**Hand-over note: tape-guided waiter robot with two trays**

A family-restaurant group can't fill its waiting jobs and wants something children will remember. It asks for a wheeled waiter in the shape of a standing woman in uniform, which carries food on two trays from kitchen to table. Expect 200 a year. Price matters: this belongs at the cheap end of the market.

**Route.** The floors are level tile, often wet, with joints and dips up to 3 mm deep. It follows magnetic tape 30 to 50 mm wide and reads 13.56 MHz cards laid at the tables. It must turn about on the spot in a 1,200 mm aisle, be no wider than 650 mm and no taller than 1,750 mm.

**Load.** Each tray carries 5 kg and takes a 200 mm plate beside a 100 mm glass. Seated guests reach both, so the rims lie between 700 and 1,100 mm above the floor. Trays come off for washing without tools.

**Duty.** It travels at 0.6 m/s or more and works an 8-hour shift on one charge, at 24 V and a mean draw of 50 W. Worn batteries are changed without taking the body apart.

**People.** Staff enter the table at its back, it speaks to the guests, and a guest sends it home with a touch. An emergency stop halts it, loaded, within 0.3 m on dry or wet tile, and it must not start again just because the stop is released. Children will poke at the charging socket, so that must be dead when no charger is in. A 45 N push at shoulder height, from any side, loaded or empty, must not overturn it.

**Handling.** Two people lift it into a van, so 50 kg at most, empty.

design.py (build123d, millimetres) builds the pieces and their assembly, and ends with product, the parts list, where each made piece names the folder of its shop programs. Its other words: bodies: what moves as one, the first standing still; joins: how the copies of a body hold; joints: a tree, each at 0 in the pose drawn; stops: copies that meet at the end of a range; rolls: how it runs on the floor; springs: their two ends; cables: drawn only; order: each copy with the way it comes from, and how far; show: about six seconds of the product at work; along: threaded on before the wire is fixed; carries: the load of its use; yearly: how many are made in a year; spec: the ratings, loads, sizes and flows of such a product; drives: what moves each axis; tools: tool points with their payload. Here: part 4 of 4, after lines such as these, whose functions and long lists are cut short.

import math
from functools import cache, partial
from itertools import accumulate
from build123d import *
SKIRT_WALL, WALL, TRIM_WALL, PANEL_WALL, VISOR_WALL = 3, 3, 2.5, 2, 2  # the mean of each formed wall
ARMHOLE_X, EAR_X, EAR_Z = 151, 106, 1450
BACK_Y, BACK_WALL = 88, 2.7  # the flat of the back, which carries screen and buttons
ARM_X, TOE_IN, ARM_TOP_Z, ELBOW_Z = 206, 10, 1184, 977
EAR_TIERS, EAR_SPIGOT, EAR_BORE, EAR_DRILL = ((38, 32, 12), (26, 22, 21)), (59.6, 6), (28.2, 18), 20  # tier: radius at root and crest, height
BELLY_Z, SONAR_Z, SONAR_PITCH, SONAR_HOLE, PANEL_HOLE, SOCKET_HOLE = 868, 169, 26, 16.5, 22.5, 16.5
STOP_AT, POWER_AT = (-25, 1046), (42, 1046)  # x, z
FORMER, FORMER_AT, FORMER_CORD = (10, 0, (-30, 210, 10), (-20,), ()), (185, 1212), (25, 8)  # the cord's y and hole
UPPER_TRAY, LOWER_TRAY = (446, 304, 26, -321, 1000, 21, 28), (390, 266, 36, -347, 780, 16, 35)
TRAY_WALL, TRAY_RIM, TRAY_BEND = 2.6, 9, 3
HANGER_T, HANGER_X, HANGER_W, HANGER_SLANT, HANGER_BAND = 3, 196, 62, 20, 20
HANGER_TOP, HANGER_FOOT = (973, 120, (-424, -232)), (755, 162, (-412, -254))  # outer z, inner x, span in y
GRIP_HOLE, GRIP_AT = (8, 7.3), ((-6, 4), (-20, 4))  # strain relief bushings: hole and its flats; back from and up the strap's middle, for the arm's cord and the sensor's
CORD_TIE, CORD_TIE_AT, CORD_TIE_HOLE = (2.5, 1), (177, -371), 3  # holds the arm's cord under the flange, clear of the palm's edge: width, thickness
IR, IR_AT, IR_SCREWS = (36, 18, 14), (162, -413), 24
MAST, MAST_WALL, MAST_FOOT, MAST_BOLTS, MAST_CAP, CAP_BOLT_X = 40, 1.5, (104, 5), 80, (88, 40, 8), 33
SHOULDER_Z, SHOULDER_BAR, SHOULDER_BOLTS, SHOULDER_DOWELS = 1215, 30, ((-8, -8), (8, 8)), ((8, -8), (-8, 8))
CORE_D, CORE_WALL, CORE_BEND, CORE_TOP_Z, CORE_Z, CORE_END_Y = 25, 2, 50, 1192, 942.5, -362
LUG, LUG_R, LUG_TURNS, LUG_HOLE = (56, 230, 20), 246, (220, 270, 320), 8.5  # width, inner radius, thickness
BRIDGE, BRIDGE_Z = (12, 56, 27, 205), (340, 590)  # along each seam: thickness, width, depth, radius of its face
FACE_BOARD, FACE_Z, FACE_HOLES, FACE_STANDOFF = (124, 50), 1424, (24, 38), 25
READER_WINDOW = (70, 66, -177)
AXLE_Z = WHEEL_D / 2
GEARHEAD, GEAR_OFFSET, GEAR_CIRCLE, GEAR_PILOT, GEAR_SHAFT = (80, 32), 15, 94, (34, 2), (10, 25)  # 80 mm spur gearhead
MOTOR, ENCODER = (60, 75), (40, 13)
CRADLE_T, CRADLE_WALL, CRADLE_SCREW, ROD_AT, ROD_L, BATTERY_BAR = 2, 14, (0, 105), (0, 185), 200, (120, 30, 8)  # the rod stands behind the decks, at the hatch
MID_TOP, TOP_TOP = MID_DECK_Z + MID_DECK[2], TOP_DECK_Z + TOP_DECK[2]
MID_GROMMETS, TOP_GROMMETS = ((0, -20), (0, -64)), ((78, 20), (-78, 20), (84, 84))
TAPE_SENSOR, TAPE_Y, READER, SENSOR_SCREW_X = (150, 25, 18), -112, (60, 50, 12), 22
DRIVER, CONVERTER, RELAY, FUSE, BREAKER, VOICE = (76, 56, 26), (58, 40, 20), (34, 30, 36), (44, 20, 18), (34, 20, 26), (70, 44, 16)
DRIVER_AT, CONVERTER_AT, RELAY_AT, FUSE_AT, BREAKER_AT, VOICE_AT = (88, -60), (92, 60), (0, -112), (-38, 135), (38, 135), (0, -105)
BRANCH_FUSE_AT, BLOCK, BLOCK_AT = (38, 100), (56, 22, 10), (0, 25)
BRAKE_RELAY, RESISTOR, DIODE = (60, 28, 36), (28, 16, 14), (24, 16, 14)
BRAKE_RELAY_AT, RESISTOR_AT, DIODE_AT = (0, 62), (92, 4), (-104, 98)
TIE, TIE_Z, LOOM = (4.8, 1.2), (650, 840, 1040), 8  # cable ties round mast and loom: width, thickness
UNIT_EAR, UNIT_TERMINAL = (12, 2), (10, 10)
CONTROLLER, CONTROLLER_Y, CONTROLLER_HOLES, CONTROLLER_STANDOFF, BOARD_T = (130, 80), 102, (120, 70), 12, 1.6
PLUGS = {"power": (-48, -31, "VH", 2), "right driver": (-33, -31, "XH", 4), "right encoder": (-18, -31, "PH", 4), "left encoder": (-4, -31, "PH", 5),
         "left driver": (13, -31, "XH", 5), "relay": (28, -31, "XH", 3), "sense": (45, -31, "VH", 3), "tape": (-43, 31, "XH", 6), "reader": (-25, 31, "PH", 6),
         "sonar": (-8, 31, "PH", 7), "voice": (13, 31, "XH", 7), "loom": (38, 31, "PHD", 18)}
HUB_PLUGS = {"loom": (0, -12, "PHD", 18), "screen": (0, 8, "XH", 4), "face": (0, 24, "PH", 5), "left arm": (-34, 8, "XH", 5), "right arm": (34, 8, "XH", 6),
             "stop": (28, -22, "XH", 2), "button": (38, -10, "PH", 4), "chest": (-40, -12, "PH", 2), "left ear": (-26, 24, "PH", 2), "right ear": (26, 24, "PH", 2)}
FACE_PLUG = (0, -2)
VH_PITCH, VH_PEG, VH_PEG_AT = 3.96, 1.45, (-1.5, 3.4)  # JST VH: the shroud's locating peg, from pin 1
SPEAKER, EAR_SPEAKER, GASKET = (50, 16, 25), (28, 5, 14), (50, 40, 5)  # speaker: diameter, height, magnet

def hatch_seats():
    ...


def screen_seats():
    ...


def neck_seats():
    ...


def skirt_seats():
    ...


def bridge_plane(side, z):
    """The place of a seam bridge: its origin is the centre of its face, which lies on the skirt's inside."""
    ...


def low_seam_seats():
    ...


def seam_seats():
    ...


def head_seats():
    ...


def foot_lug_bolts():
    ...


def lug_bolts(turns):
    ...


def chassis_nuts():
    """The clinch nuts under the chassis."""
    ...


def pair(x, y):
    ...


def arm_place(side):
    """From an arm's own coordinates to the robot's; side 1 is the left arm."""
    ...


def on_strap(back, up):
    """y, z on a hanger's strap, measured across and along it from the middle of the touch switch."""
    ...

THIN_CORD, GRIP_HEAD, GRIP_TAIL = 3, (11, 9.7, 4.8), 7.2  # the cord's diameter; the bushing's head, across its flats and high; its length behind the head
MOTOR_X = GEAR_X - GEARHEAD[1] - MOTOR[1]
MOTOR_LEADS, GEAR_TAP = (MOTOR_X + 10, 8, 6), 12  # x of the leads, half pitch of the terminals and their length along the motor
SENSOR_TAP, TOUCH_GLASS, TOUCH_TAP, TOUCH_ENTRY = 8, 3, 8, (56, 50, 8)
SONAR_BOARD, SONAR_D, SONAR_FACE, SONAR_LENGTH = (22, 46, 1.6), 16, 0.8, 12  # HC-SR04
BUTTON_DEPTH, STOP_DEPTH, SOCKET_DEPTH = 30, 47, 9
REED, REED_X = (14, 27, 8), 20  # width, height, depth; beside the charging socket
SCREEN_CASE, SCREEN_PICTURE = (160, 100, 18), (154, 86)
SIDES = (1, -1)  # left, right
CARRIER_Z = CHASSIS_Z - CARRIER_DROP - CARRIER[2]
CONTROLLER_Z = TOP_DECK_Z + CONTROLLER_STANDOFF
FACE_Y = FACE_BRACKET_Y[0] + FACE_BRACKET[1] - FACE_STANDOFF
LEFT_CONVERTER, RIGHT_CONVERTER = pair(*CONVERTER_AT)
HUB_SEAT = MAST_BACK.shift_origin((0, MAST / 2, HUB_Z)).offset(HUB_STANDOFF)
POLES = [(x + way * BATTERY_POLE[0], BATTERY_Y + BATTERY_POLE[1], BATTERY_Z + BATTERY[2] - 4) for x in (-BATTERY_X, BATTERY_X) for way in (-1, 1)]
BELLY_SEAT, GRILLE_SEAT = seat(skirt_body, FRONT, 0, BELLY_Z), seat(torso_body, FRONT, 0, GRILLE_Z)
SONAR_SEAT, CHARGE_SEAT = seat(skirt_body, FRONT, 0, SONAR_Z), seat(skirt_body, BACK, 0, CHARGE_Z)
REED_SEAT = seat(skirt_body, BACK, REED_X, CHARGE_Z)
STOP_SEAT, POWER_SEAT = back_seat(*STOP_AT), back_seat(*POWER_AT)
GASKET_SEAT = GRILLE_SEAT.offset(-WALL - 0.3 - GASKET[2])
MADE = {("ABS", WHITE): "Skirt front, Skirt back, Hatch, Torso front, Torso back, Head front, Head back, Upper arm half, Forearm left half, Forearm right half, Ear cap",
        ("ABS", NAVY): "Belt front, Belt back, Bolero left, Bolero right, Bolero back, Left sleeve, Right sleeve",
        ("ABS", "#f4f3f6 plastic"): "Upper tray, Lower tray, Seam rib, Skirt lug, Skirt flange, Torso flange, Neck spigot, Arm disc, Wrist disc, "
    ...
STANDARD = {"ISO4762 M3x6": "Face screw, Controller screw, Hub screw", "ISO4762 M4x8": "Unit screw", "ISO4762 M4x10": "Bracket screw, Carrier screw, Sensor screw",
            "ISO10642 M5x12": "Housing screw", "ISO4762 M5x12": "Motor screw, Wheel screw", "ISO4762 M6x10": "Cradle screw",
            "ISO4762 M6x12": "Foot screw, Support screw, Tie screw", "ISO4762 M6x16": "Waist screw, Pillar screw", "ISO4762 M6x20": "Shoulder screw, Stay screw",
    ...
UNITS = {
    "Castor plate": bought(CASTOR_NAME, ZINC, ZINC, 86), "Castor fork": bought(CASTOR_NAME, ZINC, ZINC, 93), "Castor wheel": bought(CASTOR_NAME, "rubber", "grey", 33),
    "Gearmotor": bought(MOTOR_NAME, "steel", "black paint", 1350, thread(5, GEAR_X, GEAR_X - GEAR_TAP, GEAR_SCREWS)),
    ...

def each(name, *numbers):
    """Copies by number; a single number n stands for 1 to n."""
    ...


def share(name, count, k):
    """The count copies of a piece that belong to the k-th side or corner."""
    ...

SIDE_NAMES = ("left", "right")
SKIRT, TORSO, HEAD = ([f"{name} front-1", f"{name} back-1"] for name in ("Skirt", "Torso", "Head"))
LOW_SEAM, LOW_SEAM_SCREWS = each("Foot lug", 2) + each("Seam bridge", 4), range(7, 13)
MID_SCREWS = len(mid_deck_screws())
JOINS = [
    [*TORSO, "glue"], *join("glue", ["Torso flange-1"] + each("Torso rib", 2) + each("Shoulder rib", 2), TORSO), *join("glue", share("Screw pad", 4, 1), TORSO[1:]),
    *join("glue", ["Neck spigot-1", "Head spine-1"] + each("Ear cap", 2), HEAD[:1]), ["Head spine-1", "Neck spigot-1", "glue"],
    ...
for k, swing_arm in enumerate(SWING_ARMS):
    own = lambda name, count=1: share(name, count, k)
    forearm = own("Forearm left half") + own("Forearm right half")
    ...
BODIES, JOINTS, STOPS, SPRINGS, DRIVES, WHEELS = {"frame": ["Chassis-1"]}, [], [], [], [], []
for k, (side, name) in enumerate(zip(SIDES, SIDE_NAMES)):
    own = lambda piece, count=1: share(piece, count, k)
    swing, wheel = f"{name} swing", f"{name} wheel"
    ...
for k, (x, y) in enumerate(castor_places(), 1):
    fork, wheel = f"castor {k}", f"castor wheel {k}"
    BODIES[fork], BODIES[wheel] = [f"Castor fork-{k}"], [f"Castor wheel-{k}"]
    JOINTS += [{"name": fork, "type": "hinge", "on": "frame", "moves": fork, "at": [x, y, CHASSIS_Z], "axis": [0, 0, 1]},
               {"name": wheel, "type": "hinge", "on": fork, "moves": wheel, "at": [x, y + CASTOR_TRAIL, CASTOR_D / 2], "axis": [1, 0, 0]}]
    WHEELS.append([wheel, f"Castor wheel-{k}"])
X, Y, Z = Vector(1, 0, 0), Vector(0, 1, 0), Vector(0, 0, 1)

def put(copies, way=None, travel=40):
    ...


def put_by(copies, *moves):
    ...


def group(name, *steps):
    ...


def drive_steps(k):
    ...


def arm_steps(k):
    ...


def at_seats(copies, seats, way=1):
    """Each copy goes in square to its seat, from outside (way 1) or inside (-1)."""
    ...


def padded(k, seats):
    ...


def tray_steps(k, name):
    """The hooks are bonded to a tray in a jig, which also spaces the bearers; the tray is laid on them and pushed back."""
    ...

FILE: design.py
def lug_steps():
    """The lugs are reached from behind, over a drive wheel."""
    first, middle, _ = (Vector(point) for point in lug_bolts(LUG_TURNS))
    asides = [Vector(), first - middle, Vector(), *(X * math.copysign(10, -x) for x, _ in foot_lug_bolts())]
    return [put_by(f"Lug {piece}-{k}", Z * 40, aside + Z * 40, Y * 400) for piece in ("washer", "screw") for k, aside in enumerate(asides, 1)]


def through_panel(copies, nut, spot):
    return [put(copies, spot.z_dir, 60), put(nut, -spot.z_dir, 60)]


ORDER = [
    put("Chassis-1"), put(each("Castor stud", 16), Z), put(each("Chassis nut", len(chassis_nuts())), -Z),
    *(put([f"Castor {piece}-{k}" for piece in ("plate", "fork", "wheel")], -Z) for k in range(1, 5)), put(each("Castor nut", 16), -Z, 80),
    put(each("Swing support", 2), Z), put(each("Support screw", 4), Z, 60), put(each("Spring post", 2), Z), put(each("Post screw", 2), -Z, 80),
    *drive_steps(0), *drive_steps(1), put(each("Tie screw", 8), Z),
    put(each("Spring", 2), Z), put(each("Buffer", 2), Z, 60), put(each("Spring washer", 2), Z), put(each("Guide bolt", 2), Z, 100),
    put(each("Carrier standoff", 4), -Z, 80), put(share("Carrier screw", 4, 0), Z),
    group("floor sensors", put("Sensor carrier-1"), put(["Tape sensor-1", "Card reader-1"], -Z), put(each("Sensor screw", 4), Z)),
    put("@floor sensors", -Z, 70), put(share("Carrier screw", 4, 1), -Z, 60),
    put("Battery cradle-1", Z, 150), put(["Cradle screw-1", "Battery rod-1"], Z), put("Rod nut-1", Z, ROD_L),
    put(share("Pillar", 4, 0), Z), put(share("Pillar screw", 4, 0), -Z, 80), put(each("Pillar stud", 4), Z),
    group("power deck", put("Middle deck-1"), put(each("Deck nut", MID_SCREWS), -Z), put(each("Middle grommet", 2), Z),
          put(each("Motor driver", 2) + each("Branch fuse", 2) + [f"{unit}-1" for unit in ("Audio converter", "Logic converter", "Relay", "Fuse", "Breaker", "Terminal block")], Z),
          put(each("Brake resistor", 2) + ["Brake relay-1", "Charge diode-1"], Z), put(each("Unit screw", MID_SCREWS), Z, 60)),
    put("@power deck", Z), put(share("Pillar", 4, 1), Z),
    group("mast", put("Mast-1"), put("Mast foot-1", -Z), put("Mast cap-1", Z), put(each("Stay nut", 2), Y)),
    group("control deck", put("Top deck-1"), put(each("Deck nut", MID_SCREWS + 1, MID_SCREWS + 2) + each("Controller standoff", 4), -Z), put(each("Top grommet", 3), Z),
          put("@mast", Z), put(each("Mast screw", 4), Z), put(each("Mast nut", 4), -Z), put(["Controller-1", "Voice module-1"], Z),
          put(each("Controller screw", 4) + each("Unit screw", MID_SCREWS + 1, MID_SCREWS + 2), Z)),
    put("@control deck", Z), put(share("Pillar screw", 4, 1), Z), {**put(each("Cable tie", 3)), "in_place": "tied"},
    group("skirt back", put(SKIRT[1]), *padded(0, hatch_seats()), put("Belt back-1", Y, 300),
          put("Charge socket-1", -CHARGE_SEAT.z_dir), put("Socket nut-1", CHARGE_SEAT.z_dir), put("Reed switch-1", -REED_SEAT.z_dir)),
    group("skirt front", put(SKIRT[0]), put(each("Skirt lug", 3), Y, 300), put("Sonar-1", -SONAR_SEAT.z_dir), *through_panel(["Button-1", "Button cap-1"], "Button nut-1", BELLY_SEAT),
          put(each("Seam rib", 2) + each("Seam lug", 2) + each("Foot lug", 2) + ["Skirt flange-1"], Y, 100), *at_seats(each("Rib insert", 1, 2), seam_seats()),
          *(put(copy, -plane.x_dir) for copy, plane in zip(each("Seam bridge", 4), (bridge_plane(side, z) for z in BRIDGE_Z for side in SIDES))),
          *at_seats(each("Rib insert", *LOW_SEAM_SCREWS), low_seam_seats()), put("Belt front-1", -Y, 300)),
    group("torso back", put(TORSO[1]), *padded(1, screen_seats()),
          *through_panel(["Stop button-1", "Stop mushroom-1"], "Stop nut-1", STOP_SEAT), *through_panel(["Power switch-1", "Power cap-1"], "Button nut-2", POWER_SEAT)),
    group("waist", put("Torso flange-1"), put(each("Waist insert", 6), Z)),
    group("torso", put(TORSO[0]), put("Speaker gasket-1", Y, 120), put("Chest speaker-1", Y, 120), put("@waist", Y, 100),
          put(each("Torso rib", 2) + each("Shoulder rib", 2), Y), put("@torso back", Y, 100), put(["Bolero left-1", "Bolero right-1"], -Y, 150), put("Bolero back-1", Y, 150)),
    group("body", put("@skirt front"), put("@torso", Z), put(each("Waist washer", 4), -Z), put(each("Waist screw", 4), -Z)),
    group("shoulders", put("Shoulder bar-1"), put(share("Shoulder dowel", 2, 0), X), put(share("Shoulder dowel", 2, 1), -X)),
    put("@body", Z, 1250), *lug_steps(), put("@shoulders", X, 400), put(each("Bar screw", 2), Z, 140),
    put(each("Hub standoff", 4), Y, 90), put("Hub board-1", Y, 90), put(each("Hub screw", 4), Y, 90),
    *arm_steps(0), *arm_steps(1),
    put("Mast stay-1", Y, 100), put(each("Stay washer", 1, 2), -Z), put(each("Stay screw", 1, 2), -Z), put(each("Stay washer", 3, 4), Y), put(each("Stay screw", 3, 4), Y),
    *(group(f"{name} ear", put(f"Ear cap-{k + 1}"), put(f"Ear speaker-{k + 1}", -X * SIDES[k])) for k, name in enumerate(SIDE_NAMES)),
    group("face", put(HEAD[0]), put("Visor tape-1", Y, 130), put("Visor-1", Y, 130)), group("bracket", put("Face bracket-1"), put(each("Face standoff", 4), Y), put("Face grommet-1", Y)),
    group("head", put("Neck spigot-1"), put("@bracket", Z), put(each("Bracket screw", 2), Z, 130), put("Face board-1", -Y), put(each("Face screw", 4), -Y),
          put("@face", -Y, 100), put("Head spine-1", Y, 150), *at_seats(each("Rib insert", 3, 4), head_seats()), put("@left ear", X), put("@right ear", -X)),
    put("@head", Z), *at_seats(each("Neck screw", 2), neck_seats()), put(HEAD[1], Y, 150), *at_seats(each("Cover screw", 3, 4), head_seats()),
    *(group(f"{name} hanger", put(f"{name.title()} hanger-1"), put([f"Touch switch-{k + 1}", f"Touch glass-{k + 1}"], X * SIDES[k]),
            put(share("Touch screw", 2, k), -X * SIDES[k], 80), put(f"Range sensor-{k + 1}", -Y), put(share("Range screw", 2, k), Z),
            put(share("Cord grip", 2, k)[1], -X * SIDES[k], 12)) for k, name in enumerate(SIDE_NAMES)),
    put("@left hanger", -Y, 260), put("@right hanger", -Y, 260), put(each("Hand screw", 4), Z), put(each("Bearer", 1, 2), Z), put_by(each("Bearer", 3, 4), Z * 2, Y * -200),
    put_by(share("Bearer screw", 4, 0), Z * -70, Y * -300), put(share("Bearer screw", 4, 1), -Z),
    {**put(each("Cord tie", 2)), "in_place": "tied"}, *(put(share("Cord grip", 2, k)[0], -X * side, 12) for k, side in enumerate(SIDES)),
    *tray_steps(1, "lower"), *tray_steps(0, "upper"),
    *(group(f"skirt bracket {k}", put(f"Skirt bracket-{k}"), put(f"Skirt nut-{k}", -spot.z_dir)) for k, spot in enumerate(skirt_seats(), 1)),
    *(put(f"@skirt bracket {k}", Z) for k in range(1, 5)), put(each("Lug washer", 8, 9, 10, 11), Z), put(each("Foot screw", 4), Z),
    put("@skirt back", Y, 300), *at_seats(each("Skirt screw", 4), skirt_seats()), *at_seats(each("Cover screw", 1, 2, *LOW_SEAM_SCREWS), seam_seats() + low_seam_seats()),
    put_by(each("Battery", 2), Z * CRADLE_WALL, Y * 250), put(each("Pole boot", 4), Z, 20), put("Battery bar-1", Z), put("Bar washer-1", Z), put("Bar nut-1", Z),  # through the hatch, as in service
    put("Screen-1", Y), put(each("Screen screw", 4), Y), put("Hatch-1", Y, 60), *at_seats(each("Hatch screw", 4), hatch_seats()), put("Dish-1", Z), put("Jug-1", Z, 60)]


RED, BLACK, GREY = "red rubber", "black rubber", "grey rubber"
WIRE, LEAD, CORD = 3, 2, 4  # 1.5 mm2; 0.5 mm2; sheathed cords of two to five cores of 0.2 mm2, which PH and XH contacts take; the arms' thin cords have 0.14
LOOM_X = MAST / 2 + LOOM / 2 + 0.25
PLUG_Z = CONTROLLER_Z + BOARD_T + 7


def cable(d, finish, *points, first="frame"):
    """Straight runs through the points, with bends of over three diameters' radius; its first end may lie on a swing arm."""
    points = [Vector(p) for p in points]
    ways = [(b - a).normalized() for a, b in zip(points, points[1:])]
    stations = [(points[0], ways[0])]
    for corner, before, after in zip(points[1:], ways, ways[1:]):
        reach = 3.3 * d * math.tan(math.radians(before.get_angle(after) / 2))
        stations += [(corner - before * reach, before), (corner + after * reach, after)]
    stations.append((points[-1], ways[-1]))
    return {"d": d, "finish": finish, "through": [[first if k < 2 else "frame", [round(v, 2) for v in p], [round(v, 4) for v in way]] for k, (p, way) in enumerate(stations)]}


def terminals(sizes, place, count, z=MID_TOP):
    pitch = (sizes[0] - 10) / count
    return [(place[0] + (k - (count - 1) / 2) * pitch, place[1], z + sizes[2] + UNIT_TERMINAL[1]) for k in range(count)]


def over(z, *points):
    """Across at the height z, above or under each of the points."""
    return [(p[0], p[1], z) for p in points]


def hop(start, end, z):
    return [start, *over(z, start, end), end]


def lanes(centre, radius):
    """Six places side by side in a grommet."""
    return [(centre[0] + p.position.X, centre[1] + p.position.Y) for p in PolarLocations(radius, 6).local_locations]


def plug(name):
    return PLUGS[name][0], CONTROLLER_Y + PLUGS[name][1], PLUG_Z


def upstairs(below, lane, end, low, high):
    """From a point across to a grommet in the top deck, up through it, and down to a plug."""
    return [*over(low, below, lane), *over(high, lane, end), end]


def behind(spot, depth):
    return tuple(spot.offset(-depth).origin)


def hub(name, rise=15):
    """A socket of the hub board, and the point behind it where its cord turns."""
    return [tuple(HUB_SEAT.from_local_coords((*HUB_PLUGS[name][:2], BOARD_T + 7 + out))) for out in (0, rise)]


def on_arm(side, x, y, z):
    return tuple((arm_place(side) * Pos(side * x, y, z)).position)


FUSE_T, BREAKER_T, BLOCK_T, RELAY_T = terminals(FUSE, FUSE_AT, 3), terminals(BREAKER, BREAKER_AT, 3), terminals(BLOCK, BLOCK_AT, 11), terminals(RELAY, RELAY_AT, 4)
BRAKE_T, DIODE_T, RESISTOR_T = terminals(BRAKE_RELAY, BRAKE_RELAY_AT, 8), terminals(DIODE, DIODE_AT, 2), [terminals(RESISTOR, place, 2) for place in pair(*RESISTOR_AT)]
SWITCHED, MINUS = BLOCK_T[:4], BLOCK_T[4:]
LOGIC_FUSE_T, CHARGE_FUSE_T = (terminals(FUSE, place, 2) for place in pair(*BRANCH_FUSE_AT))
DRIVER_T = [terminals(DRIVER, place, 5) for place in pair(*DRIVER_AT)]
AUDIO_T, LOGIC_T, VOICE_T = terminals(CONVERTER, LEFT_CONVERTER, 4), terminals(CONVERTER, RIGHT_CONVERTER, 4), terminals(VOICE, VOICE_AT, 3, TOP_TOP)
MOTOR_LANES, SENSOR_LANES = (lanes(place, 6) for place in MID_GROMMETS)
TOP_LANES = [lanes(place, 4.6) for place in TOP_GROMMETS]
CHARGE_PINS = [Vector(behind(CHARGE_SEAT, SKIRT_WALL + SOCKET_DEPTH)) + Vector(x, 0, z) for x, z in ((-3, -2), (3, -2))]  # the third stays unconnected
REED_PINS = [Vector(behind(REED_SEAT, SKIRT_WALL + REED[2])) + X * x for x in (-3, 3)]
POWER_PINS, SENSE_PINS = ([Vector(plug(name)) + X * x for x in row] for name, row in (("power", (-VH_PITCH / 2, VH_PITCH / 2)), ("sense", (-VH_PITCH, VH_PITCH, 0))))
CABLES = [
    cable(WIRE, RED, *hop(POLES[0], FUSE_T[0], 320)), cable(WIRE, BLACK, *hop(POLES[1], POLES[2], 258)), cable(WIRE, BLACK, *hop(POLES[3], MINUS[5], 335)),
    cable(WIRE, RED, *hop(FUSE_T[2], BREAKER_T[0], 320)), cable(WIRE, RED, BREAKER_T[2], *over(360, BREAKER_T[2], (24, -90), RELAY_T[1]), RELAY_T[1]),
    cable(WIRE, RED, *hop(FUSE_T[1], CHARGE_FUSE_T[1], 308)), cable(WIRE, RED, *hop(BREAKER_T[1], LOGIC_FUSE_T[0], 314)),
    *(cable(LEAD, RED, start, *over(low, start, lane), *over(560, lane, beside), (*beside, 960), (x, 20, POWER_AT[1]), (x, BACK_Y - BUTTON_DEPTH, POWER_AT[1]))
      for start, low, lane, beside, x in ((LOGIC_FUSE_T[1], 385, TOP_LANES[2][1], (MAST / 2 + 1.2, 11), POWER_AT[0] - 5), (SWITCHED[2], 372, TOP_LANES[2][0], (MAST / 2 + 1.2, 7), POWER_AT[0] + 5))),
    cable(LEAD, RED, SWITCHED[3], *upstairs(SWITCHED[3], TOP_LANES[2][4], tuple(SENSE_PINS[0]), 366, 497)),
    cable(LEAD, RED, DRIVER_T[0][4], *upstairs(DRIVER_T[0][4], TOP_LANES[2][5], tuple(SENSE_PINS[2]), 378, 491)),
    cable(LEAD, GREY, REED_PINS[1], REED_PINS[1] - REED_SEAT.z_dir * 25, *over(420, TOP_LANES[2][2]), *over(503, TOP_LANES[2][2], tuple(SENSE_PINS[1])), SENSE_PINS[1]),
    cable(LEAD, BLACK, REED_PINS[0], *over(356, MINUS[6]), MINUS[6]),
    *(cable(WIRE, colour, pin, pin - CHARGE_SEAT.z_dir * 25, *over(342, end), end) for colour, pin, end in zip((RED, BLACK), CHARGE_PINS, (DIODE_T[0], MINUS[4]))),
    cable(WIRE, RED, *hop(DIODE_T[1], CHARGE_FUSE_T[0], 306)),
    cable(LEAD, RED, *hop(SWITCHED[1], AUDIO_T[0], 312)), cable(LEAD, BLACK, *hop(MINUS[3], AUDIO_T[1], 308)),
    cable(LEAD, RED, *hop(SWITCHED[0], LOGIC_T[3], 308)), cable(LEAD, BLACK, *hop(MINUS[0], LOGIC_T[2], 316)),

    *(cable(LEAD, colour, AUDIO_T[2 + k], *upstairs(AUDIO_T[2 + k], TOP_LANES[0][k], VOICE_T[2 - k], 400 + 5 * k, 500 + 5 * k)) for k, colour in enumerate((RED, BLACK))),
    *(cable(LEAD, colour, LOGIC_T[k], *upstairs(LOGIC_T[k], TOP_LANES[1][1 + k], tuple(POWER_PINS[k]), 400 + 5 * k, 495 + 5 * k)) for k, colour in enumerate((RED, BLACK))),
    cable(CORD, GREY, BRAKE_T[4], *upstairs(BRAKE_T[4], TOP_LANES[0][2], plug("relay"), 420, 495)), cable(CORD, GREY, *hop(BRAKE_T[3], RELAY_T[3], 372)),
    cable(CORD, GREY, VOICE_T[0], *over(535, VOICE_T[0], (-50, 0), plug("voice")), plug("voice")),
    cable(CORD, GREY, (0, TAPE_Y, CARRIER_Z), (0, TAPE_Y, 60), (0, -158, 60), *over(120, (0, -158), SENSOR_LANES[0]),
          *upstairs(SENSOR_LANES[0], TOP_LANES[0][3], plug("tape"), 428, 525)),
    cable(CORD, GREY, (0, READER_WINDOW[2], CARRIER_Z), *over(140, (0, READER_WINDOW[2]), SENSOR_LANES[2]), *upstairs(SENSOR_LANES[2], TOP_LANES[1][0], plug("reader"), 420, 510)),
    cable(CORD, GREY, behind(SONAR_SEAT, SONAR_LENGTH - SONAR_FACE + SONAR_BOARD[2]), *over(SONAR_Z, SENSOR_LANES[4]), *upstairs(SENSOR_LANES[4], TOP_LANES[1][3], plug("sonar"), 412, 518)),
    cable(LOOM, BLACK, plug("loom"), *over(545, plug("loom"), (LOOM_X, 0)), (LOOM_X, 0, 1062), (LOOM_X, 62, 1094), *hub("loom", 27.4)[::-1]),
    cable(CORD, GREY, *hub("screen", BACK_Y - SCREEN_CASE[2] - HUB_SEAT.origin.Y - BOARD_T - 7)),
    cable(CORD, GREY, *hub("stop"), (-28, 50, 1092), (STOP_AT[0], 24, 1075), (STOP_AT[0], 24, STOP_AT[1]), behind(STOP_SEAT, STOP_DEPTH)),
    cable(CORD, GREY, *hub("chest"), (58, 50, 1100), (58, -35, 1060), behind(GASKET_SEAT, SPEAKER[1] + 25), behind(GASKET_SEAT, SPEAKER[1])),
    cable(CORD, GREY, *hub("button"), (-46, 50, 1100), (-46, 0, 1060), (-46, 0, 885), (-35, -38, 855), behind(BELLY_SEAT, BUTTON_DEPTH + 18), behind(BELLY_SEAT, BUTTON_DEPTH)),
    cable(CORD, GREY, *hub("face"), (0, 50, 1235), (0, 5, 1290), (0, 5, FACE_Z + FACE_PLUG[1]), (0, FACE_Y + 7, FACE_Z + FACE_PLUG[1]))]
for k, side in enumerate(SIDES):
    swing, driver, up_lanes = f"{SIDE_NAMES[k]} swing", DRIVER_T[k][::side], TOP_LANES[k]
    lane, motor_top = [MOTOR_LANES[(3 * k + n) % 6] for n in (-1, 0, 1)], AXLE_Z + GEAR_OFFSET
    brushes = [(side * (MOTOR_X + MOTOR_LEADS[2] / 2), way * MOTOR_LEADS[1], motor_top + MOTOR[0] / 2 + 2) for way in (-1, 1)]
    encoder = (side * (MOTOR_X - ENCODER[1] / 2), 0, motor_top + ENCODER[0] / 2)
    (to_resistor, to_motor, to_driver), resistor = BRAKE_T[::-side][:3], RESISTOR_T[k][::side]  # a changeover contact: closed at rest, common, open at rest
    into_switch = [[(side * x, *on_strap(*spot)) for x in (HANGER_X - 11, HANGER_X + HANGER_T + TOUCH_ENTRY[2])] for spot in GRIP_AT]
    under_flange = HANGER_TOP[0] - HANGER_T - THIN_CORD / 2
    CABLES += [
        cable(WIRE, RED, *hop(RELAY_T[2 - 2 * k], driver[4], 335)), cable(WIRE, BLACK, *hop(MINUS[2 - k], driver[3], 328 + 22 * k)),
        *(cable(WIRE, colour, brushes[n], *over(135, brushes[n]), (side * 45, 22 + 8 * n, 185), *over(225, lane[2 * n]), *over(z, lane[2 * n], end), end, first=swing)
          for n, (colour, z, end) in enumerate(((RED, 346, to_motor), (BLACK, 323, driver[1])))),
        cable(WIRE, RED, *hop(driver[0], to_driver, 354)), cable(WIRE, RED, *hop(to_resistor, resistor[1], 324)), cable(WIRE, BLACK, *hop(resistor[0], driver[1], 314)),
        cable(CORD, GREY, encoder, *over(130, encoder), (side * 28, 24, 180), *over(222, lane[1]),
              *upstairs(lane[1], up_lanes[4 + k], plug(f"{SIDE_NAMES[k]} encoder"), 385, 510 - 6 * k), first=swing),
        cable(CORD, GREY, driver[2], *upstairs(driver[2], up_lanes[5 - k], plug(f"{SIDE_NAMES[k]} driver"), 392, 502 - 8 * k)),
        cable(CORD, GREY, *hub(f"{SIDE_NAMES[k]} ear"), (side * 26, 50, 1235), (side * 4, -3, 1292), (side * 4, -3, 1360), (side * 50, 0, EAR_Z),
              (side * (EAR_X + EAR_BORE[1] - EAR_SPIGOT[1] - EAR_SPEAKER[1]), 0, EAR_Z)),
        cable(THIN_CORD, BLACK, *hub(f"{SIDE_NAMES[k]} arm"), (side * 75, 50, 1175), *over(SHOULDER_Z, (side * 110, FORMER_CORD[0]), (side * (ARM_X + 3), FORMER_CORD[0])), (side * (ARM_X + 3), 0, SHOULDER_Z),
              on_arm(side, 0, 0, CORE_Z + CORE_BEND), *(on_arm(side, 0, CORE_BEND * (math.cos(t) - 1), CORE_Z + CORE_BEND * (1 - math.sin(t))) for t in (0.4, 0.8, 1.2)),
              on_arm(side, 0, -CORE_BEND - 5, CORE_Z), on_arm(side, 0, CORE_END_Y - 15, CORE_Z),
              (side * 150, CORD_TIE_AT[1], under_flange), (side * (HANGER_X - 4), CORD_TIE_AT[1], under_flange), (side * (HANGER_X - 4), -350, 920), *into_switch[0]),
        cable(THIN_CORD, BLACK, (side * (IR_AT[0] + IR[0] / 2), IR_AT[1], 962), (side * (HANGER_X - 3), IR_AT[1], 960), (side * (HANGER_X - 8), -360, 930), *into_switch[1])]

product = {
    "name": "Tape-guided waiter robot", "yearly": 200,
    "pieces": {**{name: {"folder": name.lower().replace(" ", "_"), "material": material, "finish": finish} for (material, finish), names in MADE.items() for name in names.split(", ")},
               **{name: {"bought": size} for size, names in STANDARD.items() for name in names.split(", ")}, **UNITS},
    "bodies": BODIES, "joins": JOINS, "joints": JOINTS, "stops": STOPS, "springs": SPRINGS, "drives": DRIVES,
    "rolls": {"along": [0, -1, 0], "wheels": WHEELS},
    "tools": [{"on": f"{name} tray-1", "at": [0, tray[3], tray[4] - tray[5] + TRAY_WALL], "payload_kg": 5} for name, tray in (("Upper", UPPER_TRAY), ("Lower", LOWER_TRAY))],
    "carries": [{"on": ["Upper tray-1"], "newtons": 50}, {"on": ["Lower tray-1"], "newtons": 50}],
    # 24 V, 10 A: two batteries in series, then the 15 A fuse and the breaker; minus returns through the terminal block. The poles wear boots, and neither is tied to the frame.
    # 24 V charging, 3 A: socket, blocking diode, 5 A fuse, main fuse, so the socket is dead without the charger. Its third pin is unconnected.
    # A magnet on the charger's plug closes the reed switch, which ties a protected input to minus, and the controller then drops the relays.
    # 24 V drives, 2 x 4.5 A peak: breaker, relay contact, both motor drivers (7 A each), two wires of 1.5 mm2 to each motor, one of them through the brake relay.
    # 24 V switched, 1 A: breaker, 5 A fuse, power switch on the back, terminal block, both converters and the controller's voltage input.
    # 12 V, 3 A: the audio converter feeds the voice module, whose bridged amplifier reaches the speakers by two floating cores of the loom; those in the ears lie in series.
    # 5 V, 5 A: the logic converter feeds the controller, and through its plugs the encoders, tape sensor, card reader and sonar (a four-core cord each).
    # Resettable fuses there guard each cord: 0.5 A for the drivers' inputs, 0.75 A for the three sensors, 2 A for the loom's two supply cores.
    # The 18-core loom takes 5 V and a core for each signal to the hub board, where screen, face board, belly button, stop button, speakers and arms plug in;
    # there the screen has a resettable fuse of 1.1 A, the stop circuit 0.75 A, the face 0.35 A and each arm 0.2 A, so a damaged cord drops only its own branch.
    # Each arm's cord serves its touch switch and its range sensor, which has an analogue input of its own. It is tied under the hanger's flange as it leaves the hand,
    # and both cords enter the switch through strain relief bushings.
    # Stop circuit, 5 V, 0.4 A: the stop button's contact, then the brake relay's holding contact, then the coils of both relays and the controller's transistor.
    # The belly button's second contact bridges the holding contact: after a stop the drives stay dead until the mushroom is freed and that button is pressed,
    # and the robot moves only on a new order. The controller reads the stop, the holding circuit and the drivers' supply, so it finds a welded contact.
    # At rest the brake relay takes each motor off its driver and closes it through 1 ohm, 4 A from cruise speed: stopped, switched off or with a flat battery,
    # the loaded robot halts from 0.67 m/s within 0.2 m on dry tile and 0.22 on wet, and nods by a degree or two on its front castors, which unloads the tyres.
    # It works on level floors and is pushed by hand when it is off, so it has no holding brake.
    # There is no fan: air comes in under the hem and leaves by neck, armholes and ears. Leads end in plugs or crimped tags, with slack at each cover that unscrews
    "cables": CABLES, "order": ORDER,
    "show": [{"move": {"roll": 900}, "seconds": 2.5}, {"light": True, "seconds": 1},
             {"move": {"roll": 840, **{f"castor {k}": 180 for k in range(1, 5)}}, "seconds": 0.8}, {"move": {"roll": 0}, "seconds": 2.2}],
    "spec": {"grams": 40000, "volts": 24, "watts": 50, "run_hours": 8, "size": [None, None, 1560]}}
